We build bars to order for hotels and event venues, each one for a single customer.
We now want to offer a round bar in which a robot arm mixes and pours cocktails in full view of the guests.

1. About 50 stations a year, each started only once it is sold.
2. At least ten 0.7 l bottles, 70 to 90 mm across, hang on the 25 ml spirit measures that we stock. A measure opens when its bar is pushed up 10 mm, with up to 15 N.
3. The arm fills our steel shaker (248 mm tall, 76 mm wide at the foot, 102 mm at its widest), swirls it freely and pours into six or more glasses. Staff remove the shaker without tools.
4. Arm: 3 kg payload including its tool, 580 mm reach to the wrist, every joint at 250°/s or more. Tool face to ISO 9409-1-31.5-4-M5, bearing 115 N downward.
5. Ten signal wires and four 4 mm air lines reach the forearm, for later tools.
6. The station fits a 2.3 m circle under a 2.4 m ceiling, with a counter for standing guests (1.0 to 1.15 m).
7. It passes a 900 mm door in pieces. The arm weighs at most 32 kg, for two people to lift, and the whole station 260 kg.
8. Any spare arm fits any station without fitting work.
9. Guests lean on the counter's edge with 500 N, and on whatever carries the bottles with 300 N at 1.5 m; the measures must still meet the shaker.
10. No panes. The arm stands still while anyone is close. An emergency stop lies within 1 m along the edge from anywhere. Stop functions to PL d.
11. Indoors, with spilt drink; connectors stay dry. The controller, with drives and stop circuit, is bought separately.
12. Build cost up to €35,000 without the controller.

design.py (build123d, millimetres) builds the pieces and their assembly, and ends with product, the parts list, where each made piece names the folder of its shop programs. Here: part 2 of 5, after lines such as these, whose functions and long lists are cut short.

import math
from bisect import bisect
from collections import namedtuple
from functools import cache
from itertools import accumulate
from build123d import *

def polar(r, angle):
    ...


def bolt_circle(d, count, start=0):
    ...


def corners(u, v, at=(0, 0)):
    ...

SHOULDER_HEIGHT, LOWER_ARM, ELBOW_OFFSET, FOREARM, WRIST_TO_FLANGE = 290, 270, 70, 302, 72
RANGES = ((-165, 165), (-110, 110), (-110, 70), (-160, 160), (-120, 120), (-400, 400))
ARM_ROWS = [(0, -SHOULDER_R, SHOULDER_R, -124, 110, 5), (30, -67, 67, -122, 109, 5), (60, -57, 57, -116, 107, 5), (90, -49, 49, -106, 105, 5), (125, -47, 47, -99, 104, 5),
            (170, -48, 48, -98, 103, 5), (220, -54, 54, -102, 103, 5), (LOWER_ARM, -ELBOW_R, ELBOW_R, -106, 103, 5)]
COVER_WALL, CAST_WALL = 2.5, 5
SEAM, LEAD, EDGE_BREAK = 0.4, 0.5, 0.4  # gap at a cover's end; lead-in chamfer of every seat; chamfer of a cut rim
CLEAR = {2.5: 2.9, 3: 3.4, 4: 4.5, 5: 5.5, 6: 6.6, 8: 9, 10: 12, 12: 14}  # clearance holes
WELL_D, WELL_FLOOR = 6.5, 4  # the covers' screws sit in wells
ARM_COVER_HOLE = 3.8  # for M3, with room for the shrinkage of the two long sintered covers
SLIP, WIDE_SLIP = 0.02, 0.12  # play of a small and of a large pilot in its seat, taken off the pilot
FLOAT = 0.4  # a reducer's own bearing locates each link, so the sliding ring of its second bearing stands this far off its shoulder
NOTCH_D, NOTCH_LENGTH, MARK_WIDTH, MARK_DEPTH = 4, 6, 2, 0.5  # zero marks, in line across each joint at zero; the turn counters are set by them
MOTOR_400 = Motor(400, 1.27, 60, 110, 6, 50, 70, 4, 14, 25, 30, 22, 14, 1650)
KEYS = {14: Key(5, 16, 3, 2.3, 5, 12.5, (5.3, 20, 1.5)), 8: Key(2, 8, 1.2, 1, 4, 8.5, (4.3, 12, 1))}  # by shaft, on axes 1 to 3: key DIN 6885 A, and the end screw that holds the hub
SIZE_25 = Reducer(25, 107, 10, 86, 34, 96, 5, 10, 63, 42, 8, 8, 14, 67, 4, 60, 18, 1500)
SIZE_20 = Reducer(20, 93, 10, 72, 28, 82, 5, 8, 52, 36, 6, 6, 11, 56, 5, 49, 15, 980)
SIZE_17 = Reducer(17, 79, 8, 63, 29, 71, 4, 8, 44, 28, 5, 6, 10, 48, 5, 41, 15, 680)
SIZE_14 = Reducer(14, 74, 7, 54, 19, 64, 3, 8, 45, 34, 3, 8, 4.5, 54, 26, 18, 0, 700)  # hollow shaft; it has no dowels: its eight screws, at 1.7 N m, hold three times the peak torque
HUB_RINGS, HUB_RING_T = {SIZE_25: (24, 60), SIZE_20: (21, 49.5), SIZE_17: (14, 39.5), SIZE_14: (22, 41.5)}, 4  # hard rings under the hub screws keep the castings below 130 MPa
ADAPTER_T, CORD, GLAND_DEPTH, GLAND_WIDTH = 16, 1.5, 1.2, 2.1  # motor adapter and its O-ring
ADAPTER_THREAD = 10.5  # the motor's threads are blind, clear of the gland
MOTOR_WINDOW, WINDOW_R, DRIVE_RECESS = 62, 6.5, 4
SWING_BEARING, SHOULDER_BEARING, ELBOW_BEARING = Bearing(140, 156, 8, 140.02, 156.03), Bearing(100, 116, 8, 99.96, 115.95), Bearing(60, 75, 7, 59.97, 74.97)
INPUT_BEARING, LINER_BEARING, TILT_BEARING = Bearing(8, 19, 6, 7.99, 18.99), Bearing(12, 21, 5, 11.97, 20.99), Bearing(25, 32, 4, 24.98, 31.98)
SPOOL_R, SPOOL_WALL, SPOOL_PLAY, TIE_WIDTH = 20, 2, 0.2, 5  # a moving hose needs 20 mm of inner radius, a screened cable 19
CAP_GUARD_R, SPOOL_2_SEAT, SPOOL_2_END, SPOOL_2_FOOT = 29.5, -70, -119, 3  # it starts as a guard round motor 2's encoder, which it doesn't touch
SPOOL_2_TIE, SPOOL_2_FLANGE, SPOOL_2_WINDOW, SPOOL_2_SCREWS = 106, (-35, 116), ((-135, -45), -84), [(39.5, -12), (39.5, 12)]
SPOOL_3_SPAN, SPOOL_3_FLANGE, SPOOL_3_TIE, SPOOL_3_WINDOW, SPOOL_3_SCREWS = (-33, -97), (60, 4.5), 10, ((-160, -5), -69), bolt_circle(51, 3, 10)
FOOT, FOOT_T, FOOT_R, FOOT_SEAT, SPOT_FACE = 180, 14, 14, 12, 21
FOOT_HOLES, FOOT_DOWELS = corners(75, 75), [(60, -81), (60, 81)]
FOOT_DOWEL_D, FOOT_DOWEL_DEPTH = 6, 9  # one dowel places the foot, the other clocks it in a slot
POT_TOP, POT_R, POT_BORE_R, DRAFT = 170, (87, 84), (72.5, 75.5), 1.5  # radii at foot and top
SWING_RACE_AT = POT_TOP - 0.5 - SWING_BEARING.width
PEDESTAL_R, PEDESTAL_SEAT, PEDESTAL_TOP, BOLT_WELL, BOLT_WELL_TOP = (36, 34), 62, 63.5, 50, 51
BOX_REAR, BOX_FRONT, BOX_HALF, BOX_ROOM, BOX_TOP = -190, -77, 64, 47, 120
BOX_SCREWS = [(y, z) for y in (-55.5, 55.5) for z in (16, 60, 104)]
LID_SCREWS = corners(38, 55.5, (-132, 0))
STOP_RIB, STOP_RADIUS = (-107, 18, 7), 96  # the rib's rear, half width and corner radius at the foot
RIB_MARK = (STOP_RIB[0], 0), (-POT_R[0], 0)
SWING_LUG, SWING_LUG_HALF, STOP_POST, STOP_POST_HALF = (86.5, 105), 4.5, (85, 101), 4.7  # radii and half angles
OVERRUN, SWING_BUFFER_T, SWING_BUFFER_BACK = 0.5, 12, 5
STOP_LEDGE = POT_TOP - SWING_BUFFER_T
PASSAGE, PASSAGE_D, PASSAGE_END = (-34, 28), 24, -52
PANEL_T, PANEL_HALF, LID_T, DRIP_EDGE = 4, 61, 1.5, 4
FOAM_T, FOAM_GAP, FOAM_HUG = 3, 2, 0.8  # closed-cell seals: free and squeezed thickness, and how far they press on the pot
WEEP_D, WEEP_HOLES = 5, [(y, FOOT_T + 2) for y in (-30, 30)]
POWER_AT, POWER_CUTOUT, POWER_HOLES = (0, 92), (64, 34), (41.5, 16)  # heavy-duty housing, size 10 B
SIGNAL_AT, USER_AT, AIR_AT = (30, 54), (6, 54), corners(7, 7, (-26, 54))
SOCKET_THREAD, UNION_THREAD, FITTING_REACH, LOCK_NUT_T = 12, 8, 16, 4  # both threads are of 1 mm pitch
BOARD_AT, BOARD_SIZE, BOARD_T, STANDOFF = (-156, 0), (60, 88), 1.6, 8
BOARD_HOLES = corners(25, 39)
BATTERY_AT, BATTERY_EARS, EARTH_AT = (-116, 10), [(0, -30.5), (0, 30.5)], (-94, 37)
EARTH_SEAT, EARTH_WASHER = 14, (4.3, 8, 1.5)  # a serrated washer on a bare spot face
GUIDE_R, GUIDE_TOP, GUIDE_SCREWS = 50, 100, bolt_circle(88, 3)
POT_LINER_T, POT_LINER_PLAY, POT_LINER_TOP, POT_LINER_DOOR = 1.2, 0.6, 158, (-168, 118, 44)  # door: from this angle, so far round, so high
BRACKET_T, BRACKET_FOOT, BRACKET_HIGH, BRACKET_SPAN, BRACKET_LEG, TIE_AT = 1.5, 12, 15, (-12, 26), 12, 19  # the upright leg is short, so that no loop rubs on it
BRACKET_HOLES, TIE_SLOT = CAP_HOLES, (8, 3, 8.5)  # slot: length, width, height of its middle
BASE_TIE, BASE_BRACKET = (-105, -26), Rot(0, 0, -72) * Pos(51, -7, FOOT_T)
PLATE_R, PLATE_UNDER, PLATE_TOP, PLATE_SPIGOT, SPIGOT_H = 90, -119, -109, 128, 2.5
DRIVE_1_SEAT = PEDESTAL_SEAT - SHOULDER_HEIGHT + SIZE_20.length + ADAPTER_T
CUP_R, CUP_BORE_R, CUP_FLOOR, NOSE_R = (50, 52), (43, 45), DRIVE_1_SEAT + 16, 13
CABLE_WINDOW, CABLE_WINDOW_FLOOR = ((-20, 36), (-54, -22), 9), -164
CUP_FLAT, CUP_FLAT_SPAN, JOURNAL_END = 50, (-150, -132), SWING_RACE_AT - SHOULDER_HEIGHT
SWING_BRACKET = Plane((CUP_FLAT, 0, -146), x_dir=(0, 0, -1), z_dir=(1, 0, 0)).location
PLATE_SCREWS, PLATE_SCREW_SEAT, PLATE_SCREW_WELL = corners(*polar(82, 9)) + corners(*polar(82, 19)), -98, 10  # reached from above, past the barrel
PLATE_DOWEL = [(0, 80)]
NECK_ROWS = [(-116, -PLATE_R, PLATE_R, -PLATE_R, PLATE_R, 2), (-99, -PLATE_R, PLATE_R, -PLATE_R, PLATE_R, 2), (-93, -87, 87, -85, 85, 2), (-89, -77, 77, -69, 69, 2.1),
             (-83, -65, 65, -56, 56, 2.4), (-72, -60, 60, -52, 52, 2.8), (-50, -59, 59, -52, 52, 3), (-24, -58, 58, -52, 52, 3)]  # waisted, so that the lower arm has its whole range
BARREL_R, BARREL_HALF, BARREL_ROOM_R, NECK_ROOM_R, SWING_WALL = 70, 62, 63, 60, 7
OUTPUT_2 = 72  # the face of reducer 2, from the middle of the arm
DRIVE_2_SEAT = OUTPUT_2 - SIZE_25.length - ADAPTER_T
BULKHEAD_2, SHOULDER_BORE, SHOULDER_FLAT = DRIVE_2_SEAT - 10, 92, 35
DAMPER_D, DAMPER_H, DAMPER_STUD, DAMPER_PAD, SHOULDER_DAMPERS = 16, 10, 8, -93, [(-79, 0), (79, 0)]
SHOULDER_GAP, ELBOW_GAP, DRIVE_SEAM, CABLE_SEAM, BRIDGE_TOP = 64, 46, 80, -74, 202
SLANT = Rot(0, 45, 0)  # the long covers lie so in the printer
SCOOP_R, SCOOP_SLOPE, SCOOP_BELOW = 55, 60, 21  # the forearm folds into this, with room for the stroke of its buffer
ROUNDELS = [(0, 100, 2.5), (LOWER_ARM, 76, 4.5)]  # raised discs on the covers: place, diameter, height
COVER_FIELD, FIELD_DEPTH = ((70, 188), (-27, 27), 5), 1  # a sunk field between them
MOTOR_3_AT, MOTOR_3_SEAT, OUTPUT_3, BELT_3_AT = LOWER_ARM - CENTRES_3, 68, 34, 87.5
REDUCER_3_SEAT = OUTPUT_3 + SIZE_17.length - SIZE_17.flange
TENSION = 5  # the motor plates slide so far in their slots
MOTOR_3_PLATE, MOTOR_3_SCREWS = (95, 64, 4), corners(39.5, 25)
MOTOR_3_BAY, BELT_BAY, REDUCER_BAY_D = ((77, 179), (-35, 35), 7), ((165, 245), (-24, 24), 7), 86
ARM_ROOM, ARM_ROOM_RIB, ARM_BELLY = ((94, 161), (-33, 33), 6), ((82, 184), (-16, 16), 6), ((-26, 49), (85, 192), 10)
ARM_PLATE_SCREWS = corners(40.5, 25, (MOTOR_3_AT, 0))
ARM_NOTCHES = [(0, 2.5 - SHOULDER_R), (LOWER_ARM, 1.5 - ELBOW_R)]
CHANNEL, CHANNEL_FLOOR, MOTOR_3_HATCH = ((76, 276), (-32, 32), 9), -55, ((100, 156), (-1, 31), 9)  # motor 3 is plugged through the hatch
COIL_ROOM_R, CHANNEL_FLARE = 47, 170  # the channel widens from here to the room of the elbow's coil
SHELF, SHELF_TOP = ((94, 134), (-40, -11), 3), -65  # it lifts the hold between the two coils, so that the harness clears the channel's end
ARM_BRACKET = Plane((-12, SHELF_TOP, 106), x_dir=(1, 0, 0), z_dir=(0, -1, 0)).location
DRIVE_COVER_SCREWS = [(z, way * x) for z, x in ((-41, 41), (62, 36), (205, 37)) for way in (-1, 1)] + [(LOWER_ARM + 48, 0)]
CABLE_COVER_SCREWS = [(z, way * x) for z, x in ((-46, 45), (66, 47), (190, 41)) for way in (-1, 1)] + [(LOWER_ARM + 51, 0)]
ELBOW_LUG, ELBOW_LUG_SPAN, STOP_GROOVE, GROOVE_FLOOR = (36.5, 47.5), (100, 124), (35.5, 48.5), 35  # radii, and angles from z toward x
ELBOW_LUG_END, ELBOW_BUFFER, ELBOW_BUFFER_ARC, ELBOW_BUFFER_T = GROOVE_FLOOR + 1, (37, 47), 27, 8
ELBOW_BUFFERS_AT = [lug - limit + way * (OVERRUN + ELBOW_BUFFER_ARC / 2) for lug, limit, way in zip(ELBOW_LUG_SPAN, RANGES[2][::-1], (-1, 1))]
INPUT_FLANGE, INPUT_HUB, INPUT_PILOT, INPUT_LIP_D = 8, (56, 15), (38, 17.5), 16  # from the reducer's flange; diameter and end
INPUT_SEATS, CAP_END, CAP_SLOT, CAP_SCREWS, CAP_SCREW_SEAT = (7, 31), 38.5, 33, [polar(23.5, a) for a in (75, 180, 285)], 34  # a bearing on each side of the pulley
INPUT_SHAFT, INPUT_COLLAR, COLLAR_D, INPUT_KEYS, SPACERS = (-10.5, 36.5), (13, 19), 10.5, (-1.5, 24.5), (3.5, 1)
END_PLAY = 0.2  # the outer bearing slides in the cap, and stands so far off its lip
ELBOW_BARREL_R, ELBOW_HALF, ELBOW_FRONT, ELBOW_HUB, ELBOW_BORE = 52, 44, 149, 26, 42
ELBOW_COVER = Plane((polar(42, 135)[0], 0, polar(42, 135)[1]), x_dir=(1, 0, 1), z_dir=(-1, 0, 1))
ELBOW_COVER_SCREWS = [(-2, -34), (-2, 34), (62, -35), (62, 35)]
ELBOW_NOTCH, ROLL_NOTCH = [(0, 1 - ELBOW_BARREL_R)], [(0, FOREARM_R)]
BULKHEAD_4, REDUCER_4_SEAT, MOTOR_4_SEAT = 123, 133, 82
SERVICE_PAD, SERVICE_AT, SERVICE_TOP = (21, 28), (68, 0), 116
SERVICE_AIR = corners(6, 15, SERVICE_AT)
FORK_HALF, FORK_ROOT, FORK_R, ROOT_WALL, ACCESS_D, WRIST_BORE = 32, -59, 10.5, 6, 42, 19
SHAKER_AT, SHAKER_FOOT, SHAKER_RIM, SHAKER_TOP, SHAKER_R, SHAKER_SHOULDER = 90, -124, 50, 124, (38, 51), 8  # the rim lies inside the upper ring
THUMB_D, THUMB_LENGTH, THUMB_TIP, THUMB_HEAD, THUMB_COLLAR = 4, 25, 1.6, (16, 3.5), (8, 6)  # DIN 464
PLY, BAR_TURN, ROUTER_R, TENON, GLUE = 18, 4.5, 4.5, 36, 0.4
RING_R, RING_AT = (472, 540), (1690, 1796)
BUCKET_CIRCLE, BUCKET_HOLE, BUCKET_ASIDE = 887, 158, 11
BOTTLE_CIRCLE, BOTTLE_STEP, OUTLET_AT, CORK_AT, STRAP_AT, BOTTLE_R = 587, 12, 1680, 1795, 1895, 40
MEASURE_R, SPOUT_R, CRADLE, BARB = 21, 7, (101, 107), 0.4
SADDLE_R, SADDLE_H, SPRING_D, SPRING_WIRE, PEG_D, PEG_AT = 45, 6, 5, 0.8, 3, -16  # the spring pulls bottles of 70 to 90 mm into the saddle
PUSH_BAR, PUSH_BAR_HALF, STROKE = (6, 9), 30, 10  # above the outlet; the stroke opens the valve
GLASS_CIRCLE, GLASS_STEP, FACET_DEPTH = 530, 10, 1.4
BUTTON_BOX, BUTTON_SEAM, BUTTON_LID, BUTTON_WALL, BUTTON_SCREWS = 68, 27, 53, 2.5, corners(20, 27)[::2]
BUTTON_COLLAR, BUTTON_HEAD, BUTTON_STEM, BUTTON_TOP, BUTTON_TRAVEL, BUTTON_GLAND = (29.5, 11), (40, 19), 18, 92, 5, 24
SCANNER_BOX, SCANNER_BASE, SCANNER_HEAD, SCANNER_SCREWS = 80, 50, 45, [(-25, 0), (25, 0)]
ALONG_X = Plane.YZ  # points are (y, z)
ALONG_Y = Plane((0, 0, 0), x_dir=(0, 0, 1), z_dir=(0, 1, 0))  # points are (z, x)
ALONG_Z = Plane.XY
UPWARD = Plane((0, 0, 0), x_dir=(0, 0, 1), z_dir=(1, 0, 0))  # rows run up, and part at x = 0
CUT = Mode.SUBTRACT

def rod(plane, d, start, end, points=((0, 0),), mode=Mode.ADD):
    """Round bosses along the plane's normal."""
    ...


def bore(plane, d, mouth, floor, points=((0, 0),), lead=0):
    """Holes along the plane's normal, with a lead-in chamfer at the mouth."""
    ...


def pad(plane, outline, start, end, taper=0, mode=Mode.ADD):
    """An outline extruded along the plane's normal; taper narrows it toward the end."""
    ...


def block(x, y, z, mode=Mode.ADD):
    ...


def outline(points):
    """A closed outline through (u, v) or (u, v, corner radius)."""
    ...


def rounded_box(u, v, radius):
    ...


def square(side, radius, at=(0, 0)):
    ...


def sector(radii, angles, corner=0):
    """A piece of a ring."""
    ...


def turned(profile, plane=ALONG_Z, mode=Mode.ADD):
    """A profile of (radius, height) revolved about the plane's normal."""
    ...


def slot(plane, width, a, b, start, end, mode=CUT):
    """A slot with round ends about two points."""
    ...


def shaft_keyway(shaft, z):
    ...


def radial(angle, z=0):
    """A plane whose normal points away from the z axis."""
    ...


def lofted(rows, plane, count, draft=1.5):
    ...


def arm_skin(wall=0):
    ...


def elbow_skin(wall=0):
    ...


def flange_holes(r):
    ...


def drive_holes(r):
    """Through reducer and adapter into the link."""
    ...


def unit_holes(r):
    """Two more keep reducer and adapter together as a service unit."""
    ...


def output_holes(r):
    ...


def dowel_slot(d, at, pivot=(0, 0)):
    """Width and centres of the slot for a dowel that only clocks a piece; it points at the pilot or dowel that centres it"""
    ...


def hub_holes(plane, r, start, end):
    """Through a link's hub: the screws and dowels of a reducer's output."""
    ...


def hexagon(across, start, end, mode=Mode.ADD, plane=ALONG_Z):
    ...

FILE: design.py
def make_hole_plug():
    """Its slit skirt snaps behind the wall."""
    r = ACCESS_D / 2 - 0.1
    with BuildPart() as plug:
        turned([(0, 1.2), (ACCESS_D / 2 + 2, 1.2), (ACCESS_D / 2 + 2, 0), (r, 0), (r, -ROOT_WALL), (r + 0.5, -ROOT_WALL - 0.3), (r - 0.3, -ROOT_WALL - 2), (r - 1, -ROOT_WALL - 2), (r - 1, 0), (0, 0)])
        for way in (-1, 1):
            block((way * ACCESS_D / 2, way * ACCESS_D), (-30, 30), (0, 2), CUT)
        with PolarLocations(r, 8):
            Box(4, 3, 10, align=(Align.CENTER, Align.CENTER, Align.MAX), mode=CUT)
    return plug.part


def shaker_radius(z):
    return SHAKER_R[0] + (SHAKER_R[1] - SHAKER_R[0]) * (z - SHAKER_FOOT) / (SHAKER_RIM - SHAKER_FOOT)


def make_shaker():
    neck = SHAKER_R[1] - SHAKER_SHOULDER
    side = [(SHAKER_R[0], SHAKER_FOOT, 5), (SHAKER_R[1], SHAKER_RIM), (neck, SHAKER_RIM + SHAKER_SHOULDER), (neck - 4, SHAKER_TOP - 20, 16), (19, SHAKER_TOP - 14), (19, SHAKER_TOP)]
    with BuildPart() as shaker:
        turned([(0, SHAKER_FOOT), *side, (0, SHAKER_TOP)])
        turned([(0, SHAKER_FOOT + 0.8), *[(p[0] - 0.8, p[1] + rise, *p[2:]) for p, rise in zip(side, [0.8] + [-0.5] * 4 + [0])], (0, SHAKER_TOP)], mode=CUT)
    return shaker.part


@cache
def make_thumb_screw():
    (head, thick), (collar, high) = THUMB_HEAD, THUMB_COLLAR
    with BuildPart() as screw:
        turned([(0, -THUMB_LENGTH), (THUMB_TIP, -THUMB_LENGTH), (THUMB_D / 2, THUMB_D / 2 - THUMB_TIP - THUMB_LENGTH), (THUMB_D / 2, 0), (collar / 2, 0), (collar / 2, high), (0, high)])
        with BuildSketch(Plane.XY.offset(high)):
            Circle(head / 2)
            with PolarLocations(head / 2, 36):
                Rectangle(0.6, 0.6, rotation=45, mode=CUT)
        extrude(amount=thick)
    return screw.part


@cache
def make_button_base():
    """Its back lies at z = 0, and its cable gland points along -y."""
    gland = ALONG_Y.shift_origin((0, 0, BUTTON_SEAM / 2))
    with BuildPart() as base:
        pad(ALONG_Z, square(BUTTON_BOX, 5), 0, BUTTON_SEAM)
        pad(ALONG_Z, square(BUTTON_BOX - 2 * BUTTON_WALL, 3), BUTTON_WALL, BUTTON_SEAM, mode=CUT)
        bore(ALONG_Z, CLEAR[4], 0, BUTTON_WALL, BUTTON_SCREWS)
        hexagon(22, -BUTTON_BOX / 2, -BUTTON_BOX / 2 - 5, plane=gland)
        rod(gland, 19, -BUTTON_BOX / 2, -BUTTON_BOX / 2 - BUTTON_GLAND)
        fillet(base.edges().sort_by(Axis.Y)[0], 5)
    return base.part


@cache
def make_button_lid():
    collar = BUTTON_LID + BUTTON_COLLAR[1]
    with BuildPart() as lid:
        pad(ALONG_Z, square(BUTTON_BOX, 5), BUTTON_SEAM, BUTTON_LID)
        fillet(lid.edges().group_by(Axis.Z)[-1], 2)
        pad(ALONG_Z, square(BUTTON_BOX - 2 * BUTTON_WALL, 3), BUTTON_SEAM, BUTTON_LID - BUTTON_WALL, mode=CUT)
        rod(ALONG_Z, BUTTON_COLLAR[0], BUTTON_LID, collar)
        bore(ALONG_Z, BUTTON_STEM + 0.3, collar, BUTTON_LID + 1)
        bore(ALONG_Z, BUTTON_STEM + 4.3, collar - 2, collar - 5 - BUTTON_TRAVEL)
        bore(ALONG_Z, 6, BUTTON_LID, BUTTON_LID - 1.5, corners(BUTTON_BOX / 2 - 6.5, BUTTON_BOX / 2 - 6.5))
    return lid.part


@cache
def make_button_head():
    collar = BUTTON_LID + BUTTON_COLLAR[1]
    with BuildPart() as head:
        rod(ALONG_Z, BUTTON_HEAD[0], BUTTON_TOP - BUTTON_HEAD[1], BUTTON_TOP)
        fillet(head.edges().sort_by(Axis.Z)[-1], BUTTON_HEAD[1] / 2)
        rod(ALONG_Z, BUTTON_STEM, collar - 2, BUTTON_TOP - 1)
        rod(ALONG_Z, BUTTON_STEM + 4, collar - 5, collar - 2)
    return head.part


@cache
def make_scanner():
    """Its back lies at z = 0, and its mirror turns about y."""
    mirror, top = ALONG_Y.shift_origin((0, 0, SCANNER_BOX / 2)), SCANNER_BASE / 2 + SCANNER_HEAD
    with BuildPart() as scanner:
        pad(mirror, square(SCANNER_BOX, 6), -SCANNER_BASE / 2, SCANNER_BASE / 2)
        turned([(0, SCANNER_BASE / 2), (28, SCANNER_BASE / 2), (36, top - 8), (36, top, 3), (0, top)], mirror)
        bore(ALONG_Z, 5, 0, 9, SCANNER_SCREWS)
    return scanner.part


@cache
def make_glass(foot, rim, height, facets=0):
    with BuildPart() as glass:
        turned([(0, 0), (foot / 2, 0, 3), (rim / 2, height), (rim / 2 - 2.5, height), (foot / 2 - 2, 12, 5), (0, 12)])
        if facets:
            lean = math.degrees(math.atan2((rim - foot) / 2 + 1.4 * FACET_DEPTH, height))
            with PolarLocations(foot / 2 - FACET_DEPTH, facets):
                Box(5, foot, 2 * height, rotation=(0, lean, 0), align=(Align.MIN, Align.CENTER, Align.CENTER), mode=CUT)
    return glass.part


@cache
def make_bucket():
    """It hangs in the counter by the step at z = 0."""
    r = BUCKET_HOLE / 2
    with BuildPart() as bucket:
        turned([(0, -150), (r - 17, -150), (r - 1, 0), (r + 4, 0), (r + 7, 52), (r + 11, 52), (r + 11, 56), (r + 6, 56), (r + 3, 1), (r - 2, 1), (r - 18, -149), (0, -149)])
    return bucket.part


@cache
def make_bottle(height, shoulder):
    """Upside down, the mouth at z = 0; the shoulder ends below the strap."""
    full = STRAP_AT - CORK_AT - 12
    with BuildPart() as bottle:
        turned([(9.5, 0), (14, 0), (14, full - shoulder, 12), (BOTTLE_R, full, 18), (BOTTLE_R, height, 8), (0, height),
                (0, height - 5), (BOTTLE_R - 3, height - 5, 5), (BOTTLE_R - 3, full + 2, 15), (9.5, full - shoulder + 2, 12)])
    return bottle.part


@cache
def make_measure():
    """A 25 ml spirit measure, from its outlet up: spout, valve, chamber, a collar on each side of the cradle, and cork."""
    top, r = CORK_AT - OUTLET_AT, MEASURE_R
    spout = [(SPOUT_R, 0), (SPOUT_R + 1.5, PUSH_BAR[0]), (SPOUT_R, PUSH_BAR[0]), (SPOUT_R, PUSH_BAR[1] + STROKE), (11, PUSH_BAR[1] + STROKE)]
    collars = [(r, CRADLE[0] - 4), (r + 2, CRADLE[0] - 2), (r + 2, CRADLE[0] - 0.3), (r, CRADLE[0] - 0.3), (r, CRADLE[1]), (r + 2, CRADLE[1]), (r + 2, top)]
    with BuildPart() as measure:
        turned([(4, 0), *spout, (11, 48), (r, 54, 3), *collars, (9.5, top), (9.5, top + 20), (4, top + 20), (4, 87), (18, 87), (18, 64), (4, 60)])
    return measure.part


@cache
def make_push_bar():
    """The measure's moving part: the shaker's rim lifts it, and its spring sets it back."""
    with BuildPart() as push_bar:
        rod(ALONG_Z, 20, *PUSH_BAR)
        pad(ALONG_Z, rounded_box((-3, 3), (-PUSH_BAR_HALF, PUSH_BAR_HALF), 2), *PUSH_BAR)
        bore(ALONG_Z, 2 * SPOUT_R + 0.3, *PUSH_BAR)
    return push_bar.part


@cache
def make_bottle_bracket():
    """From the bottle's axis at the outlet's height: a spine with a clip for the measure, and a saddle with two pegs for the bottle's spring."""
    back, saddle = RING_R[1] - BOTTLE_CIRCLE, (STRAP_AT - OUTLET_AT, STRAP_AT - OUTLET_AT + SADDLE_H)
    middle, pegs = [(SADDLE_R - BOTTLE_R, 0)], [(PEG_AT, way * (BOTTLE_R + SPRING_D / 2)) for way in (-1, 1)]
    with BuildPart() as bracket:
        for span in (CRADLE, saddle):
            block((back, 0), (-10, 10), span)
        rod(ALONG_Z, 2 * (MEASURE_R + 3), *CRADLE)
        bore(ALONG_Z, 2 * MEASURE_R, *CRADLE)
        block((0, 2 * MEASURE_R), (BARB - MEASURE_R, MEASURE_R - BARB), CRADLE, CUT)
        rod(ALONG_Z, 2 * (SADDLE_R + 5), *saddle, middle)
        bore(ALONG_Z, 2 * SADDLE_R, *saddle, middle)
        block((PEG_AT + PEG_D, 2 * SADDLE_R), (-2 * SADDLE_R, 2 * SADDLE_R), saddle, CUT)
        rod(ALONG_Z, PEG_D, saddle[1], saddle[1] + SPRING_D, pegs)
        rod(ALONG_Z, 2 * PEG_D + 1, saddle[1] + SPRING_D, saddle[1] + SPRING_D + 1, pegs)
        block((back, back + 6), (-10, 10), (RING_AT[0] - OUTLET_AT, saddle[1]))
        bore(ALONG_X, CLEAR[4], back + 6, back, [(0, z + PLY / 2 - OUTLET_AT) for z in RING_AT], lead=1.75)
    return bracket.part


@cache
def make_bottle_spring():
    r, eye = BOTTLE_R + SPRING_D / 2, (SPRING_D - SPRING_WIRE) / 2
    hook, first_coil = PEG_AT + eye - (PEG_D + SPRING_WIRE) / 2, PEG_AT + PEG_D / 2
    with BuildPart() as spring:
        with BuildLine() as path:
            Line((first_coil, -r), (0, -r))
            CenterArc((0, 0), r, -90, 180)
            Line((0, r), (first_coil, r))
        with BuildSketch(ALONG_X.offset(first_coil)):
            with Locations((-r, 0)):
                Circle(SPRING_D / 2)
                Circle(SPRING_D / 2 - SPRING_WIRE, mode=CUT)
        sweep(path=path.line)
        with Locations((hook, -r), (hook, r)):
            Torus(eye, SPRING_WIRE / 2, rotation=(0, 0, 180))
    return spring.part


# ================================================================ base
def bracket_holes(plane, places):
    return [tuple(plane.to_local_coords((place * Pos(*hole)).position))[:2] for place in places for hole in BRACKET_HOLES]


def shifted(points, at):
    return [(at[0] + u, at[1] + v) for u, v in points]


def pot_radius(z):
    return POT_R[0] + (POT_R[1] - POT_R[0]) * z / POT_TOP


def pot_outline(z, gap):
    """Pot and stop rib at this height, with a gap round them."""
    more = gap - z * math.tan(math.radians(DRAFT))
    with BuildSketch(mode=Mode.PRIVATE) as shape:
        Circle(pot_radius(z) + gap)
        add(rounded_box((STOP_RIB[0] - more, -60), (-STOP_RIB[1] - more, STOP_RIB[1] + more), STOP_RIB[2] + more))
    return shape.sketch


def stop_post():
    """What is left of pot and rib above the buffer's ledge."""
    flank = math.tan(math.radians(STOP_POST_HALF))
    with BuildSketch(mode=Mode.PRIVATE) as shape:
        Circle(STOP_POST[0])
        add(outline([(0, 0), (-STOP_POST[1], STOP_POST[1] * flank), (-STOP_POST[1], -STOP_POST[1] * flank)]))
        fillet(shape.vertices().group_by(Axis.X)[1], 3.5)
    return shape.sketch


def base_casting(stock=0):
    """Foot, pot, connector box and stop rib; stock lies on the faces that are machined."""
    lean = math.tan(math.radians(DRAFT))
    grow, rear = stock * lean, BOX_REAR - BOX_TOP * lean - 1.5
    with BuildPart() as casting:
        pad(ALONG_Z, outline([(rear, -BOX_HALF - grow), (-40, -BOX_HALF - grow), (-40, BOX_HALF + grow), (rear, BOX_HALF + grow)]), -stock, BOX_TOP + stock, DRAFT)
        pad(ALONG_X, outline([(-BOX_ROOM, FOOT_T, 3), (BOX_ROOM, FOOT_T, 3), (BOX_ROOM + 120 * lean, FOOT_T + 120), (-BOX_ROOM - 120 * lean, FOOT_T + 120)]), rear - 1, 0, mode=CUT)
        pad(ALONG_Z, rounded_box((BOX_FRONT, -60), (-BOX_ROOM - 9, BOX_ROOM + 9), 4), 0, BOX_TOP + stock, DRAFT)
        pad(ALONG_Z, square(FOOT + 2 * grow, FOOT_R), -stock, FOOT_T, DRAFT)
        pad(ALONG_Z, rounded_box((STOP_RIB[0], -60), (-STOP_RIB[1], STOP_RIB[1]), STOP_RIB[2]), 0, POT_TOP + stock, DRAFT)
        turned([(0, 0), (POT_R[0] + 2.4, 0), (POT_R[0] + 2.4, FOOT_T), (pot_radius(FOOT_T), FOOT_T, 2.5), (pot_radius(POT_TOP + stock), POT_TOP + stock), (0, POT_TOP + stock)])
        turned([(0, PEDESTAL_TOP + stock), (PEDESTAL_R[1], PEDESTAL_TOP + stock), (PEDESTAL_R[0], FOOT_T, 3), (POT_BORE_R[0], FOOT_T, 3), (POT_BORE_R[1], POT_TOP + stock), (0, POT_TOP + stock)], mode=CUT)
    return casting.part


def make_base():
    with BuildPart() as base:
        add(base_casting())
        block((BOX_REAR - 10, BOX_REAR), (-FOOT, FOOT), (0, POT_TOP), CUT)
        bore(ALONG_Z, CLEAR[10], 0, FOOT_T, FOOT_HOLES)
        bore(ALONG_Z, SPOT_FACE, FOOT_T, FOOT_SEAT, FOOT_HOLES)
        bore(ALONG_Z, FOOT_DOWEL_D, 0, FOOT_DOWEL_DEPTH, FOOT_DOWELS[1:])
        slot(ALONG_Z, *dowel_slot(FOOT_DOWEL_D, *FOOT_DOWELS), 0, FOOT_DOWEL_DEPTH)
        bore(ALONG_Z, BOLT_WELL, 0, BOLT_WELL_TOP)
        bore(ALONG_Z, SIZE_20.out, PEDESTAL_TOP, PEDESTAL_SEAT, lead=LEAD)
        hub_holes(ALONG_Z, SIZE_20, BOLT_WELL_TOP, PEDESTAL_SEAT)
        bore(ALONG_Z, 3, 0, FOOT_T, shifted(BOARD_HOLES, BOARD_AT) + shifted(BATTERY_EARS, BATTERY_AT) + GUIDE_SCREWS + bracket_holes(ALONG_Z, [BASE_BRACKET]) + [BASE_TIE])
        bore(ALONG_Z, 4, 0, FOOT_T, [EARTH_AT])
        bore(ALONG_Z, EARTH_SEAT, FOOT_T, FOOT_T - EARTH_WASHER[2], [EARTH_AT])
        bore(ALONG_Z, SWING_BEARING.seat, POT_TOP, SWING_RACE_AT - FLOAT, lead=LEAD)
        pad(ALONG_Z, square(3 * POT_R[0], 1) - stop_post(), STOP_LEDGE, POT_TOP, mode=CUT)
        bore(ALONG_X, 4, -STOP_POST[1], 9 - STOP_POST[1], [(0, STOP_LEDGE + SWING_BUFFER_T / 2)])
        slot(ALONG_Z, MARK_WIDTH, *RIB_MARK, POT_TOP - MARK_DEPTH, POT_TOP)
        bore(ALONG_Z, 4, BOX_TOP, BOX_TOP - 11, LID_SCREWS)
        bore(ALONG_X, 4, BOX_REAR, BOX_REAR + 11, BOX_SCREWS)
        bore(ALONG_X, PASSAGE_D, STOP_RIB[0], PASSAGE_END, [PASSAGE])
    return base.part


def make_swing_buffer():
    """Polyurethane of 95 Shore A, astride the post; it is renewed after a crash at speed"""
    back = STOP_POST[1] + SWING_BUFFER_BACK
    half = back * math.tan(math.radians(180 - RANGES[0][1] - OVERRUN - SWING_LUG_HALF))
    with BuildPart() as buffer:
        with BuildSketch():
            add(outline([(0, 0), (-back, half, 2), (-back, -half, 2)]))
            add(stop_post(), mode=CUT)
        extrude(amount=SWING_BUFFER_T)
        bore(ALONG_X, CLEAR[4], -back, -STOP_POST[1], [(0, SWING_BUFFER_T / 2)])
    return buffer.part


def make_hub_ring(r):
    """Spreads the pull of a hub's screws over the casting"""
    with BuildPart() as ring:
        rod(ALONG_Z, HUB_RINGS[r][1], 0, HUB_RING_T)
        bore(ALONG_Z, HUB_RINGS[r][0], 0, HUB_RING_T)
        bore(ALONG_Z, CLEAR[r.out_screw], 0, HUB_RING_T, output_holes(r))
    return ring.part


def make_connector_plate():
    """Drawn in the flat, as (y, z) of the base."""
    with BuildPart() as plate:
        pad(ALONG_Z, rounded_box((-PANEL_HALF, PANEL_HALF), (4, BOX_TOP), 3), 0, PANEL_T)
        with BuildSketch():
            with Locations(POWER_AT):
                RectangleRounded(*POWER_CUTOUT, 3)
        extrude(amount=PANEL_T, mode=CUT)
        for d, points in ((CLEAR[4], BOX_SCREWS), (4, corners(*POWER_HOLES, POWER_AT)), (SOCKET_THREAD + 0.3, [SIGNAL_AT, USER_AT]), (UNION_THREAD + 0.3, AIR_AT), (WEEP_D, WEEP_HOLES)):
            bore(ALONG_Z, d, 0, PANEL_T, points)
    return plate.part


def box_top(edge, gap, thickness):
    with BuildPart() as sheet:
        with BuildSketch():
            add(rounded_box((BOX_REAR - PANEL_T - edge, -62), (-PANEL_HALF - edge, PANEL_HALF + edge), 2))
            add(pot_outline(BOX_TOP, gap), mode=CUT)
        extrude(amount=thickness)
        bore(ALONG_Z, CLEAR[4], 0, thickness, LID_SCREWS)
    return sheet.part


def make_base_cover():
    """It overhangs the box and the connector plate, so that drips fall clear."""
    return box_top(DRIP_EDGE, 1, LID_T)


def make_cover_gasket():
    return box_top(0, -FOAM_HUG, FOAM_T)


def make_pot_liner():
    """Keeps the loop of axis 1 off the cast floor and wall; its door lets the harness in"""
    t, high, (start, arc, door) = POT_LINER_T, POT_LINER_TOP - FOOT_T, POT_LINER_DOOR
    foot = POT_BORE_R[0] - POT_LINER_PLAY
    rim = foot + (POT_BORE_R[1] - POT_BORE_R[0]) * high / (POT_TOP - FOOT_T)
    with BuildPart() as liner:
        turned([(40, 0), (foot, 0, 3 + t), (rim, high), (rim - t, high), (foot - t, t, 3), (40, t)])
        with BuildSketch(radial(start - 90)):
            bar((GUIDE_R, POT_R[0]), (0, door - FOOT_T))
        revolve(axis=Axis.Z, revolution_arc=arc, mode=CUT)
        bracket_room()
        bore(ALONG_Z, CLEAR[3], 0, t, GUIDE_SCREWS)
    return liner.part


def bracket_room():
    with Locations(Pos(0, 0, -FOOT_T) * BASE_BRACKET * Pos(0, sum(BRACKET_SPAN) / 2)):
        Box(40, BRACKET_SPAN[1] - BRACKET_SPAN[0] + 2, 12, mode=CUT)


def make_cable_guide():
    """Keeps the loop of axis 1 off the reducer's screws"""
    high = GUIDE_TOP - FOOT_T - POT_LINER_T
    with BuildPart() as guide:
        turned([(40, 0), (GUIDE_R, 0), (GUIDE_R, high, 1), (GUIDE_R - 2, high), (GUIDE_R - 2, 3), (40, 3)])
        bracket_room()
        bore(ALONG_Z, CLEAR[3], 0, 3, GUIDE_SCREWS)
    return guide.part


@cache
def make_cable_bracket():
    """An angle with a slot for the tie; the harness runs along y, outside the upright leg"""
    t = BRACKET_T
    with BuildPart() as bracket:
        pad(ALONG_Y, outline([(0, -BRACKET_FOOT), (t, -BRACKET_FOOT), (t, 0, t), (BRACKET_HIGH, 0), (BRACKET_HIGH, t), (0, t, 2 * t)]), *BRACKET_SPAN)
        block((-2 * t, t), (BRACKET_SPAN[0], BRACKET_LEG), (0, BRACKET_HIGH), CUT)
        fillet(bracket.edges().filter_by(Axis.X).group_by(Axis.Z)[-1] + bracket.edges().filter_by(Axis.Z).group_by(Axis.X)[0], 2)
        with BuildSketch(ALONG_X):
            with Locations((TIE_AT, TIE_SLOT[2])):
                SlotOverall(*TIE_SLOT[:2])
        extrude(amount=t, mode=CUT)
        bore(ALONG_Z, CLEAR[3], 0, t, BRACKET_HOLES)
    return bracket.part


def make_encoder_board():
    with BuildPart() as board:
        with BuildSketch():
            RectangleRounded(*BOARD_SIZE, 3)
        extrude(amount=BOARD_T)
        bore(ALONG_Z, 3.2, 0, BOARD_T, BOARD_HOLES)
    return board.part


# ================================================================ swing
def reducer_socket(plane, r, face, way):
    """The seat of a reducer's input pilot, with the gland of its O-ring."""
    bore(plane, r.pilot + 2 * GLAND_WIDTH, face, face + way * GLAND_DEPTH)
    bore(plane, r.pilot, face + way * GLAND_DEPTH, face + way * (r.spigot + 0.5), lead=0.3)


def make_motor_adapter(r):
    """Between motor and reducer of axis 1 or 2; an O-ring seals the reducer's side, flange sealant the motor's"""
    with BuildPart() as adapter:
        rod(ALONG_Z, r.od - WIDE_SLIP / 2, -ADAPTER_T, 0)
        chamfer(adapter.edges().filter_by(GeomType.CIRCLE), LEAD)
        bore(ALONG_Z, MOTOR_400.pilot, -ADAPTER_T, 0, lead=LEAD)
        reducer_socket(ALONG_Z, r, 0, -1)
        bore(ALONG_Z, CLEAR[r.screw], 0, -ADAPTER_T, drive_holes(r))
        bore(ALONG_Z, r.screw, 0, -ADAPTER_T, unit_holes(r))
        bore(ALONG_Z, MOTOR_400.screw, -ADAPTER_T, ADAPTER_THREAD - ADAPTER_T, bolt_circle(MOTOR_400.pcd, 4, 45))
    return adapter.part


def swing_nose():
    return outline([(80, -30), (STOP_RADIUS + NOSE_R, -NOSE_R, 6), (STOP_RADIUS + NOSE_R, NOSE_R, 6), (80, 30)])


def swing_plate_casting(stock=0):
    bottom, top, journal = DRIVE_1_SEAT - DRIVE_RECESS - stock, PLATE_TOP + SPIGOT_H + stock, SWING_BEARING.bore / 2 + 3.5
    with BuildPart() as casting:
        turned([(22, bottom), (CUP_R[0], bottom), (CUP_R[1], JOURNAL_END - stock), (journal, JOURNAL_END - stock), (journal + 0.4, PLATE_UNDER - stock), (PLATE_R - 0.4, PLATE_UNDER - stock), (PLATE_R, top),
                (CUP_BORE_R[1], top), (CUP_BORE_R[0], CUP_FLOOR, 3), (23, CUP_FLOOR)])
        pad(ALONG_Z, swing_nose(), top, PLATE_UNDER - stock, DRAFT)
    return casting.part


def swing_lug():
    return sector(SWING_LUG, (-SWING_LUG_HALF, SWING_LUG_HALF), 1)

def make_swing_plate():
    with BuildPart() as plate:
        add(swing_plate_casting())
        spigot = (PLATE_SPIGOT - WIDE_SLIP) / 2
        turned([(spigot, PLATE_TOP), (2 * PLATE_R, PLATE_TOP), (2 * PLATE_R, PLATE_TOP + SPIGOT_H), (spigot, PLATE_TOP + SPIGOT_H)], mode=CUT)
        r, shoulder = SWING_BEARING.shaft / 2, JOURNAL_END + SWING_BEARING.width
        turned([(r - LEAD, JOURNAL_END), (r + 9, JOURNAL_END), (r + 9, PLATE_UNDER), (r + 2, PLATE_UNDER), (r + 2, shoulder), (r, shoulder), (r, JOURNAL_END + LEAD)], mode=CUT)
        flange = plate.faces().filter_by(Plane.XY).sort_by(lambda face: face.outer_wire().length)[-2:]
        chamfer([edge for face in flange for edge in face.outer_wire().edges()], EDGE_BREAK)
        bore(ALONG_Z, NOTCH_D, PLATE_UNDER, PLATE_TOP, [(-PLATE_R, 0)])
        bore(ALONG_Z, SIZE_20.od, DRIVE_1_SEAT - DRIVE_RECESS, DRIVE_1_SEAT, lead=LEAD)
        pad(ALONG_Z, square(MOTOR_WINDOW, WINDOW_R), DRIVE_1_SEAT, CUP_FLOOR + 3, mode=CUT)
        pad(ALONG_Z, rounded_box(*CABLE_WINDOW), CABLE_WINDOW_FLOOR, 0, mode=CUT)
        bore(ALONG_Z, SIZE_20.screw, DRIVE_1_SEAT, DRIVE_1_SEAT + 12.5, drive_holes(SIZE_20))
        bore(ALONG_Z, 5, PLATE_UNDER, PLATE_TOP, PLATE_SCREWS)
        bore(ALONG_Z, 5, PLATE_TOP, PLATE_TOP - 6, PLATE_DOWEL)
        pad(ALONG_Z, swing_lug(), PLATE_UNDER, PLATE_UNDER - SWING_BUFFER_T)
        block((CUP_FLAT, PLATE_R), (-30, 30), CUP_FLAT_SPAN, CUT)
        bore(ALONG_X, 3, CUP_FLAT, 0, bracket_holes(ALONG_X, [SWING_BRACKET]))
    return plate.part


def drafted_barrel(radius, start, end):
    """A barrel about y with draft from y = 0."""
    lean = math.tan(math.radians(DRAFT))
    turned([(0, start), (radius + start * lean, start), (radius, 0), (radius - end * lean, end), (0, end)], ALONG_Y)


def bearing_spigot(bearing, face, ring):
    """The inner ring of a cable side bearing slides on it"""
    r, shoulder, end = bearing.shaft / 2, ring + FLOAT, ring - bearing.width
    turned([(0, face), (bearing.bore / 2 + 2, face), (bearing.bore / 2 + 2, shoulder), (r, shoulder), (r, end + LEAD), (r - LEAD, end), (0, end)], ALONG_Y)


@cache
def neck_skin():
    return lofted(NECK_ROWS, UPWARD, 22)


@cache
def swing_room():
    """What the core leaves: the neck round motor 1, the barrel round motor 2, and the harness's way up"""
    with BuildPart() as room:
        turned([(0, PLATE_TOP - 10), (NECK_ROOM_R, PLATE_TOP - 10), (NECK_ROOM_R, -99, 4), (45, -90, 8), (45, -30), (0, -30)])
        block((-60, 60), (BULKHEAD_2, 60), (-BARREL_R, 0), CUT)
        pad(ALONG_Z, rounded_box((-22, 22), (-52, 0), 12), PLATE_TOP - 10, -30)  # the harness climbs here
        turned([(0, SWING_WALL - BARREL_HALF), (BARREL_ROOM_R, SWING_WALL - BARREL_HALF, 4), (BARREL_ROOM_R, BULKHEAD_2, 3), (0, BULKHEAD_2)], ALONG_Y)
    return room.part


def swing_outside():
    with BuildPart() as outside:
        add(neck_skin())
        rod(ALONG_Y, 2 * BARREL_R, -BARREL_HALF, BARREL_HALF)
    return outside.part


def shoulder_bore():
    """The way of the harness; the spool is screwed on over its flat"""
    with BuildSketch(mode=Mode.PRIVATE) as shape:
        Circle(SHOULDER_BORE / 2)
        bar((SHOULDER_FLAT, SHOULDER_BORE), (-SHOULDER_BORE, SHOULDER_BORE), CUT)
        fillet(shape.vertices(), 9)
    return shape.sketch


def make_swing_housing():
    width = SHOULDER_BEARING.width
    with BuildPart() as housing:
        add(swing_outside())
        block((-100, 100), (-100, 100), (PLATE_TOP - 20, PLATE_TOP), CUT)
        bearing_spigot(SHOULDER_BEARING, -BARREL_HALF, -SHOULDER_GAP)
        add(swing_room(), mode=CUT)
        bore(ALONG_Y, SHOULDER_BORE, -SHOULDER_GAP - width, SPOOL_2_SEAT, lead=1)
        pad(ALONG_Y, shoulder_bore(), SPOOL_2_SEAT, -40, mode=CUT)
        bore(ALONG_Y, 3, SPOOL_2_SEAT, SPOOL_2_SEAT + 10, SPOOL_2_SCREWS)
        bore(ALONG_Y, 2 * BARREL_ROOM_R, BARREL_HALF, DRIVE_2_SEAT + DRIVE_RECESS)
        bore(ALONG_Y, SIZE_25.od, DRIVE_2_SEAT + DRIVE_RECESS, DRIVE_2_SEAT, lead=LEAD)
        pad(ALONG_Y, square(MOTOR_WINDOW, WINDOW_R), BULKHEAD_2 - 1, DRIVE_2_SEAT, mode=CUT)
        bore(ALONG_Y, SIZE_25.screw, DRIVE_2_SEAT, BULKHEAD_2, [hole[::-1] for hole in drive_holes(SIZE_25)])
        bore(ALONG_Y, NOTCH_D, BARREL_HALF, BARREL_HALF - NOTCH_LENGTH, [(0, -BARREL_R)])
        bore(ALONG_Z, PLATE_SPIGOT, PLATE_TOP, PLATE_TOP + SPIGOT_H + 0.5, lead=LEAD)
        bore(ALONG_Z, CLEAR[5], PLATE_TOP, PLATE_SCREW_SEAT, PLATE_SCREWS)
        bore(ALONG_Z, PLATE_SCREW_WELL, DAMPER_PAD + 8, PLATE_SCREW_SEAT, PLATE_SCREWS)
        bore(ALONG_Z, 5, PLATE_TOP, PLATE_TOP + 8, PLATE_DOWEL)
        bore(ALONG_Z, DAMPER_D + 1, DAMPER_PAD + 8, DAMPER_PAD, SHOULDER_DAMPERS)
        bore(ALONG_Z, 4, PLATE_TOP, DAMPER_PAD, SHOULDER_DAMPERS)
    return housing.part


def tie_slot(angle, radii, start, end):
    """Through a spool, for the strap of a cable tie."""
    pad(ALONG_Y, Rot(0, 0, angle) * rounded_box(radii, (-TIE_WIDTH / 2, TIE_WIDTH / 2), 0.5), start, end, mode=CUT)


def make_shoulder_spool():
    """Holds the harness to the swing housing, and carries its coil round axis 2"""
    cap, foot, t = DRIVE_2_SEAT - MOTOR_400.length, SPOOL_2_SEAT - SPOOL_2_FOOT, SPOOL_WALL
    rim = (SHOULDER_BORE - SPOOL_PLAY) / 2
    with BuildPart() as spool:
        turned([(CAP_GUARD_R - t, SPOOL_2_SEAT), (CAP_GUARD_R, SPOOL_2_SEAT), (CAP_GUARD_R, cap - 2, 3), (SPOOL_R, cap - 5, 3), (SPOOL_R, SPOOL_2_END, 1), (SPOOL_R - t, SPOOL_2_END),
                (SPOOL_R - t, cap - 3.5), (CAP_GUARD_R - t, cap - 0.5)], ALONG_Y)
        pad(ALONG_Y, sector((CAP_GUARD_R - 1, rim), SPOOL_2_FLANGE, 2), SPOOL_2_SEAT, foot)
        pad(ALONG_Y, sector((SPOOL_R, rim), SPOOL_2_WINDOW[0]), SPOOL_2_SEAT, SPOOL_2_WINDOW[1], mode=CUT)  # for the motor's leads
        for radii in ((CAP_GUARD_R + 0.5, CAP_GUARD_R + 2.5), (rim - 3, rim + 1)):
            tie_slot(SPOOL_2_TIE, radii, SPOOL_2_SEAT, foot)
        bore(ALONG_Y, CLEAR[3], SPOOL_2_SEAT, foot, SPOOL_2_SCREWS)
    return spool.part


# ================================================================ lower arm
def slab(skin, start, end):
    """The part of a skin between two planes across y."""
    add(skin)
    block((-400, 400), (start, end), (-400, 400), Mode.INTERSECT)


def shoulder_gap():
    """Clears the swing housing's barrel, and its neck with a damper fully squeezed."""
    edge, flank = polar(BARREL_R + 2.5, 19), polar(64, 62)
    with BuildSketch() as gap:
        with BuildLine():
            ThreePointArc(edge, (BARREL_R + 2.5, 0), (edge[0], -edge[1]))
            Polyline(edge, (edge[0] + flank[0], edge[1] + flank[1]), (-95, edge[1] + flank[1]), (-95, -edge[1] - flank[1]), (edge[0] + flank[0], -edge[1] - flank[1]), (edge[0], -edge[1]))
        make_face()
    return gap.sketch


def scoop(wall, mode):
    folded = Plane(Pos(0, 0, LOWER_ARM) * Rot(0, SCOOP_SLOPE, 0) * ALONG_X.location)
    rod(folded, 2 * (SCOOP_R + wall), 40, 160, [(0, SCOOP_R - SCOOP_BELOW)], mode)


@cache
def elbow_gap():
    """Clears the elbow housing, and the forearm where it folds down."""
    with BuildPart() as gap:
        scoop(0, Mode.ADD)
        block((-80, 80), (-60, 60), (BRIDGE_TOP, LOWER_ARM + 80))
        block((-80, 80), (-60, ELBOW_GAP), (0, LOWER_ARM + 80), Mode.INTERSECT)
    return gap.part


@cache
def arm_room():
    """What the core leaves round motor 3"""
    with BuildPart() as room:
        add(arm_skin(SWING_WALL))
        pad(ALONG_X, rounded_box(*ARM_BELLY), -60, 60, mode=Mode.INTERSECT)
        scoop(SWING_WALL, CUT)
        pad(ALONG_Y, rounded_box(*ARM_ROOM), -70, 100)
        pad(ALONG_Y, rounded_box(*ARM_ROOM_RIB), -70, MOTOR_3_SEAT - 8)
    return room.part


def elbow_lug():
    return Pos(LOWER_ARM, 0) * sector(ELBOW_LUG, ELBOW_LUG_SPAN, 1)


def make_lower_arm():
    elbow = [(LOWER_ARM, 0)]
    with BuildPart() as arm:
        slab(arm_skin(), -ELBOW_GAP, DRIVE_SEAM)
        pad(ALONG_Y, shoulder_gap(), -SHOULDER_GAP, SHOULDER_GAP, mode=CUT)
        add([elbow_gap(), arm_room()], mode=CUT)
        bore(ALONG_Y, SIZE_25.body + 4, SHOULDER_GAP, OUTPUT_2 - 1.5)
        bore(ALONG_Y, SIZE_25.out, OUTPUT_2 - 1.5, OUTPUT_2, lead=LEAD)
        hub_holes(ALONG_Y, SIZE_25, OUTPUT_2, DRIVE_SEAM)
        for bay in (MOTOR_3_BAY, BELT_BAY):
            pad(ALONG_Y, rounded_box(*bay), MOTOR_3_SEAT, DRIVE_SEAM, mode=CUT)
        bore(ALONG_Y, REDUCER_BAY_D, DRIVE_SEAM, REDUCER_3_SEAT, elbow)
        bore(ALONG_Y, SIZE_17.body, REDUCER_3_SEAT, ELBOW_GAP, elbow, LEAD)
        bore(ALONG_Y, SIZE_17.screw, REDUCER_3_SEAT, ELBOW_GAP, shifted(flange_holes(SIZE_17), *elbow))
        pad(ALONG_Y, elbow_lug(), ELBOW_GAP, ELBOW_LUG_END)
        bore(ALONG_Y, 4, MOTOR_3_SEAT, MOTOR_3_SEAT - 12, shifted(MOTOR_3_SCREWS, (MOTOR_3_AT, 0)))
        bore(ALONG_Y, 3, DRIVE_SEAM, DRIVE_SEAM - 9, DRIVE_COVER_SCREWS)
        bore(ALONG_Y, 6, -ELBOW_GAP, 16 - ELBOW_GAP, ARM_PLATE_SCREWS)
        bore(ALONG_Y, NOTCH_D, DRIVE_SEAM, ELBOW_GAP, ARM_NOTCHES)
    return arm.part


def cable_channel():
    """From the shoulder's coil to the room of the elbow's"""
    half, run = CHANNEL[1][1], LOWER_ARM - CHANNEL_FLARE
    z, x = polar(COIL_ROOM_R, 180 - math.degrees(math.atan2(half, run) + math.acos(COIL_ROOM_R / math.hypot(half, run))))
    with BuildSketch(mode=Mode.PRIVATE) as shape:
        add([rounded_box(*CHANNEL), outline([(CHANNEL_FLARE, -half), (LOWER_ARM + z, -x), (LOWER_ARM + z, x), (CHANNEL_FLARE, half)])])
        with Locations((LOWER_ARM, 0)):
            Circle(COIL_ROOM_R)
    return shape.sketch


def channel_floor():
    with BuildSketch(mode=Mode.PRIVATE) as shape:
        add(cable_channel())
        add(rounded_box(*SHELF), mode=CUT)
        fillet([shape.vertices().sort_by_distance((z, CHANNEL[1][0], 0))[0] for z in SHELF[0]], 8.5)
    return shape.sketch


def make_arm_plate():
    """The cable side of the lower arm. It has no dowels: its two bearings locate it, and then its screws are tightened."""
    with BuildPart() as plate:
        slab(arm_skin(), CABLE_SEAM, -ELBOW_GAP)
        pad(ALONG_Y, shoulder_gap(), -SHOULDER_GAP, 0, mode=CUT)
        pad(ALONG_Y, cable_channel(), CABLE_SEAM, SHELF_TOP, mode=CUT)
        pad(ALONG_Y, channel_floor(), SHELF_TOP, CHANNEL_FLOOR, mode=CUT)
        for race, face, at in ((SHOULDER_BEARING, -SHOULDER_GAP, 0), (ELBOW_BEARING, -ELBOW_GAP, LOWER_ARM)):
            bore(ALONG_Y, race.seat, face, face - race.width, [(at, 0)], LEAD)
            bore(ALONG_Y, race.od - 5, face, CABLE_SEAM, [(at, 0)])
        pad(ALONG_Y, rounded_box(*MOTOR_3_HATCH), CHANNEL_FLOOR, -ELBOW_GAP, mode=CUT)
        bore(ALONG_Y, CLEAR[6], CHANNEL_FLOOR, -ELBOW_GAP, ARM_PLATE_SCREWS)
        bore(ALONG_Y, 3, SHELF_TOP, SHELF_TOP + 9, bracket_holes(ALONG_Y, [ARM_BRACKET]))
        bore(ALONG_Y, 3, CABLE_SEAM, -SHOULDER_GAP, CABLE_COVER_SCREWS)
    return plate.part


def side_cover(skin, seam, crowns, roundels, screws, hole=CLEAR[3]):
    """What lies beyond the seam of a skin, hollowed, with a raised disc over each joint and a well for each screw."""
    way = math.copysign(1, seam)
    with BuildPart() as room:
        add(skin(COVER_WALL))
        for crown, (at, d, high) in zip(crowns, roundels):
            rod(ALONG_Y, d - 2 * COVER_WALL - 6, seam, crown + way * (high - COVER_WALL), [(at, 0)])
        bore(ALONG_Y, WELL_D + 4, seam - way, seam + way * 60, screws)
    with BuildPart() as cover:
        slab(skin(), seam, seam + way * 60)
        for crown, (at, d, high) in zip(crowns, roundels):
            turned([(0, seam + way), (d / 2 + 1, seam + way), (d / 2, crown + way * high, 3), (0, crown + way * high)], ALONG_Y.shift_origin((0, 0, at)))
        add(room.part, mode=CUT)
        bore(ALONG_Y, WELL_D, seam + way * WELL_FLOOR, seam + way * 60, screws)
        bore(ALONG_Y, hole, seam, seam + way * WELL_FLOOR, screws)
    return cover.part


def arm_cover(seam, side, screws):
    with BuildPart() as field:
        pad(ALONG_Y, rounded_box(*COVER_FIELD), seam, 2 * seam)
        add(arm_skin(FIELD_DEPTH), mode=CUT)
    shell = side_cover(arm_skin, seam, (ARM_ROWS[0][side], ARM_ROWS[-1][side]), ROUNDELS, screws, ARM_COVER_HOLE)
    with BuildPart() as cover:
        add(SLANT * shell.solid())
        add(SLANT * field.part.solid(), mode=CUT)
    return cover.part


def make_belt_cover():
    return arm_cover(DRIVE_SEAM, 4, DRIVE_COVER_SCREWS)


def open_well(plane, at, away_from, floor, end):
    """A screw's well close to a cover's rim is open to the outside, so that it leaves no feather edge"""
    out = Vector(at) + (Vector(at) - Vector(away_from)).normalized() * 2 * WELL_D
    slot(plane, WELL_D, at, (out.X, out.Y), floor, end)


def make_cable_cover():
    shell = arm_cover(CABLE_SEAM, 3, CABLE_COVER_SCREWS)
    with BuildPart() as cover:
        add(shell)
        for z, x in CABLE_COVER_SCREWS:
            open_well(Plane(SLANT * ALONG_Y.location), (z, x), (min(max(z, 0), LOWER_ARM), 0), CABLE_SEAM - WELL_FLOOR, CABLE_SEAM - 60)
    return cover.part


def make_motor_plate(m, size, slots):
    """The motor slides along x with it to tension the belt"""
    with BuildPart() as plate:
        with BuildSketch():
            RectangleRounded(*size[:2], 5)
            Circle(m.pilot / 2 + 0.1, mode=CUT)
            with Locations(*slots):
                SlotCenterToCenter(TENSION, CLEAR[m.screw], mode=CUT)
        extrude(amount=size[2])
        bore(ALONG_Z, m.screw, 0, size[2], bolt_circle(m.pcd, 4, 45))
    return plate.part


def make_input_housing():
    """Closes reducer 3 and carries the inner bearing of its pulley shaft; its lip takes the wave generator's pull"""
    (hub, face), (pilot, end) = INPUT_HUB, INPUT_PILOT
    r = (pilot - SLIP) / 2
    with BuildPart() as housing:
        turned([(0, 0), (SIZE_17.od / 2, 0), (SIZE_17.od / 2, INPUT_FLANGE), (hub / 2, INPUT_FLANGE, 1), (hub / 2, face), (r, face), (r, end - LEAD), (r - LEAD, end), (0, end)])
        reducer_socket(ALONG_Z, SIZE_17, 0, 1)
        bore(ALONG_Z, INPUT_BEARING.seat, end, INPUT_SEATS[0], lead=LEAD)
        bore(ALONG_Z, INPUT_LIP_D, 0, end)
        bore(ALONG_Z, CLEAR[SIZE_17.screw], 0, INPUT_FLANGE, flange_holes(SIZE_17))
        bore(ALONG_Z, 3, face, face - 8, CAP_SCREWS)
    return housing.part


def make_input_cap():
    """Bridges the pulley and carries the shaft's outer bearing; the belt leaves by its slot"""
    (hub, face), ceiling = INPUT_HUB, INPUT_SEATS[1]
    with BuildPart() as cap:
        turned([(0, face), (hub / 2, face), (hub / 2, CAP_END - 1), (hub / 2 - 1, CAP_END), (0, CAP_END)])
        bore(ALONG_Z, INPUT_PILOT[0], face, ceiling, lead=LEAD)
        bore(ALONG_Z, INPUT_BEARING.od + SLIP, ceiling, ceiling + INPUT_BEARING.width + END_PLAY, lead=0.3)
        bore(ALONG_Z, INPUT_LIP_D, ceiling, CAP_END)
        block((0, hub), (-CAP_SLOT / 2, CAP_SLOT / 2), (face, ceiling), CUT)
        bore(ALONG_Z, CLEAR[3], face, CAP_END, CAP_SCREWS)
        bore(ALONG_Z, WELL_D, CAP_END, CAP_SCREW_SEAT, CAP_SCREWS)
    return cap.part


def make_input_shaft():
    """A screw in each end clamps a bearing, a spacer and a hub against the collar: the wave generator on one side, the pulley on the other"""
    key = KEYS[INPUT_BEARING.bore]
    with BuildPart() as shaft:
        rod(ALONG_Z, INPUT_BEARING.shaft, *INPUT_SHAFT)
        chamfer(shaft.edges().filter_by(GeomType.CIRCLE), 0.4)
        rod(ALONG_Z, COLLAR_D, *INPUT_COLLAR)
        for z in INPUT_KEYS:
            shaft_keyway(INPUT_BEARING.bore, z)
        for end, inward in zip(INPUT_SHAFT, (1, -1)):
            bore(ALONG_Z, key.screw, end, end + inward * key.thread)
    return shaft.part


# ================================================================ elbow
@cache
def elbow_outside():
    with BuildPart() as outside:
        add(elbow_skin())
        drafted_barrel(ELBOW_BARREL_R, -ELBOW_HALF, ELBOW_HALF)
    return outside.part


@cache
def elbow_room():
    with BuildPart() as room:
        add(elbow_skin(CAST_WALL))
        rod(ALONG_Y, 2 * ELBOW_BARREL_R - 14, -33, ELBOW_HUB + 7)
        bore(ALONG_Y, 2 * ELBOW_BARREL_R - 2, GROOVE_FLOOR - 4, ELBOW_HALF)
        bore(ALONG_Y, SIZE_17.body + 13, ELBOW_HUB, ELBOW_HALF)
        bore(ELBOW_COVER, 9, 30, -14, ELBOW_COVER_SCREWS)
        block((BULKHEAD_4, 200), (-60, 60), (-60, 140), CUT)
    return room.part


def service_pad(top):
    with BuildPart() as boss:
        with BuildSketch(Plane.XY.offset(top)):
            with Locations(SERVICE_AT):
                Ellipse(*SERVICE_PAD)
        extrude(amount=SERVICE_TOP - top - 18)
    return boss.part


def stop_groove():
    """The way of the lower arm's lug, with a buffer's length at each end."""
    return sector(STOP_GROOVE, (ELBOW_BUFFERS_AT[0] - ELBOW_BUFFER_ARC / 2, ELBOW_BUFFERS_AT[1] + ELBOW_BUFFER_ARC / 2), 3.5)


@cache
def make_elbow_buffer():
    """Polyurethane of 95 Shore A; the groove leaves it room to bulge"""
    with BuildPart() as buffer:
        pad(ALONG_Z, sector(ELBOW_BUFFER, (-ELBOW_BUFFER_ARC / 2, ELBOW_BUFFER_ARC / 2), 2.5), 0, ELBOW_BUFFER_T)
    return buffer.part


def make_elbow_housing():
    width = ELBOW_BEARING.width
    roll = [(0, ELBOW_OFFSET)]
    with BuildPart() as housing:
        add([elbow_outside(), service_pad(SERVICE_TOP)])
        bearing_spigot(ELBOW_BEARING, -ELBOW_HALF, -ELBOW_GAP)
        bore(ELBOW_COVER, 400, 0, 100)
        bore(ALONG_X, 200, ELBOW_FRONT, 200, roll)
        add(elbow_room(), mode=CUT)
        bore(ALONG_Y, ELBOW_BORE, -ELBOW_GAP - width, 0, lead=1)
        bore(ALONG_Y, 3, -ELBOW_GAP - width, 9 - ELBOW_GAP - width, SPOOL_3_SCREWS)
        bore(ALONG_Y, SIZE_17.body + 2, ELBOW_HALF, OUTPUT_3 + 1.5)
        bore(ALONG_Y, SIZE_17.out, OUTPUT_3 + 1.5, OUTPUT_3, lead=LEAD)
        hub_holes(ALONG_Y, SIZE_17, OUTPUT_3, ELBOW_HUB)
        pad(ALONG_Y, stop_groove(), GROOVE_FLOOR, ELBOW_HALF, mode=CUT)
        bore(ALONG_X, SIZE_14.od + 2, ELBOW_FRONT, REDUCER_4_SEAT, roll)
        bore(ALONG_X, SIZE_14.pilot, REDUCER_4_SEAT, BULKHEAD_4, roll, LEAD)
        bore(ALONG_X, 3, REDUCER_4_SEAT, BULKHEAD_4, shifted(flange_holes(SIZE_14)[::2], *roll))
        bore(ALONG_X, CLEAR[3], REDUCER_4_SEAT, BULKHEAD_4, shifted(flange_holes(SIZE_14)[1::2], *roll))
        bore(ELBOW_COVER, 3, 0, -9, ELBOW_COVER_SCREWS)
        bore(ALONG_Y, NOTCH_D, ELBOW_HALF, ELBOW_HALF - NOTCH_LENGTH, ELBOW_NOTCH)
        bore(ALONG_X, NOTCH_D, ELBOW_FRONT, ELBOW_FRONT - NOTCH_LENGTH, shifted(ROLL_NOTCH, *roll))
        bore(ALONG_Z, SOCKET_THREAD, SERVICE_TOP, SERVICE_TOP - FITTING_REACH, [SERVICE_AT])
        bore(ALONG_Z, UNION_THREAD, SERVICE_TOP, SERVICE_TOP - FITTING_REACH, SERVICE_AIR)
    return housing.part
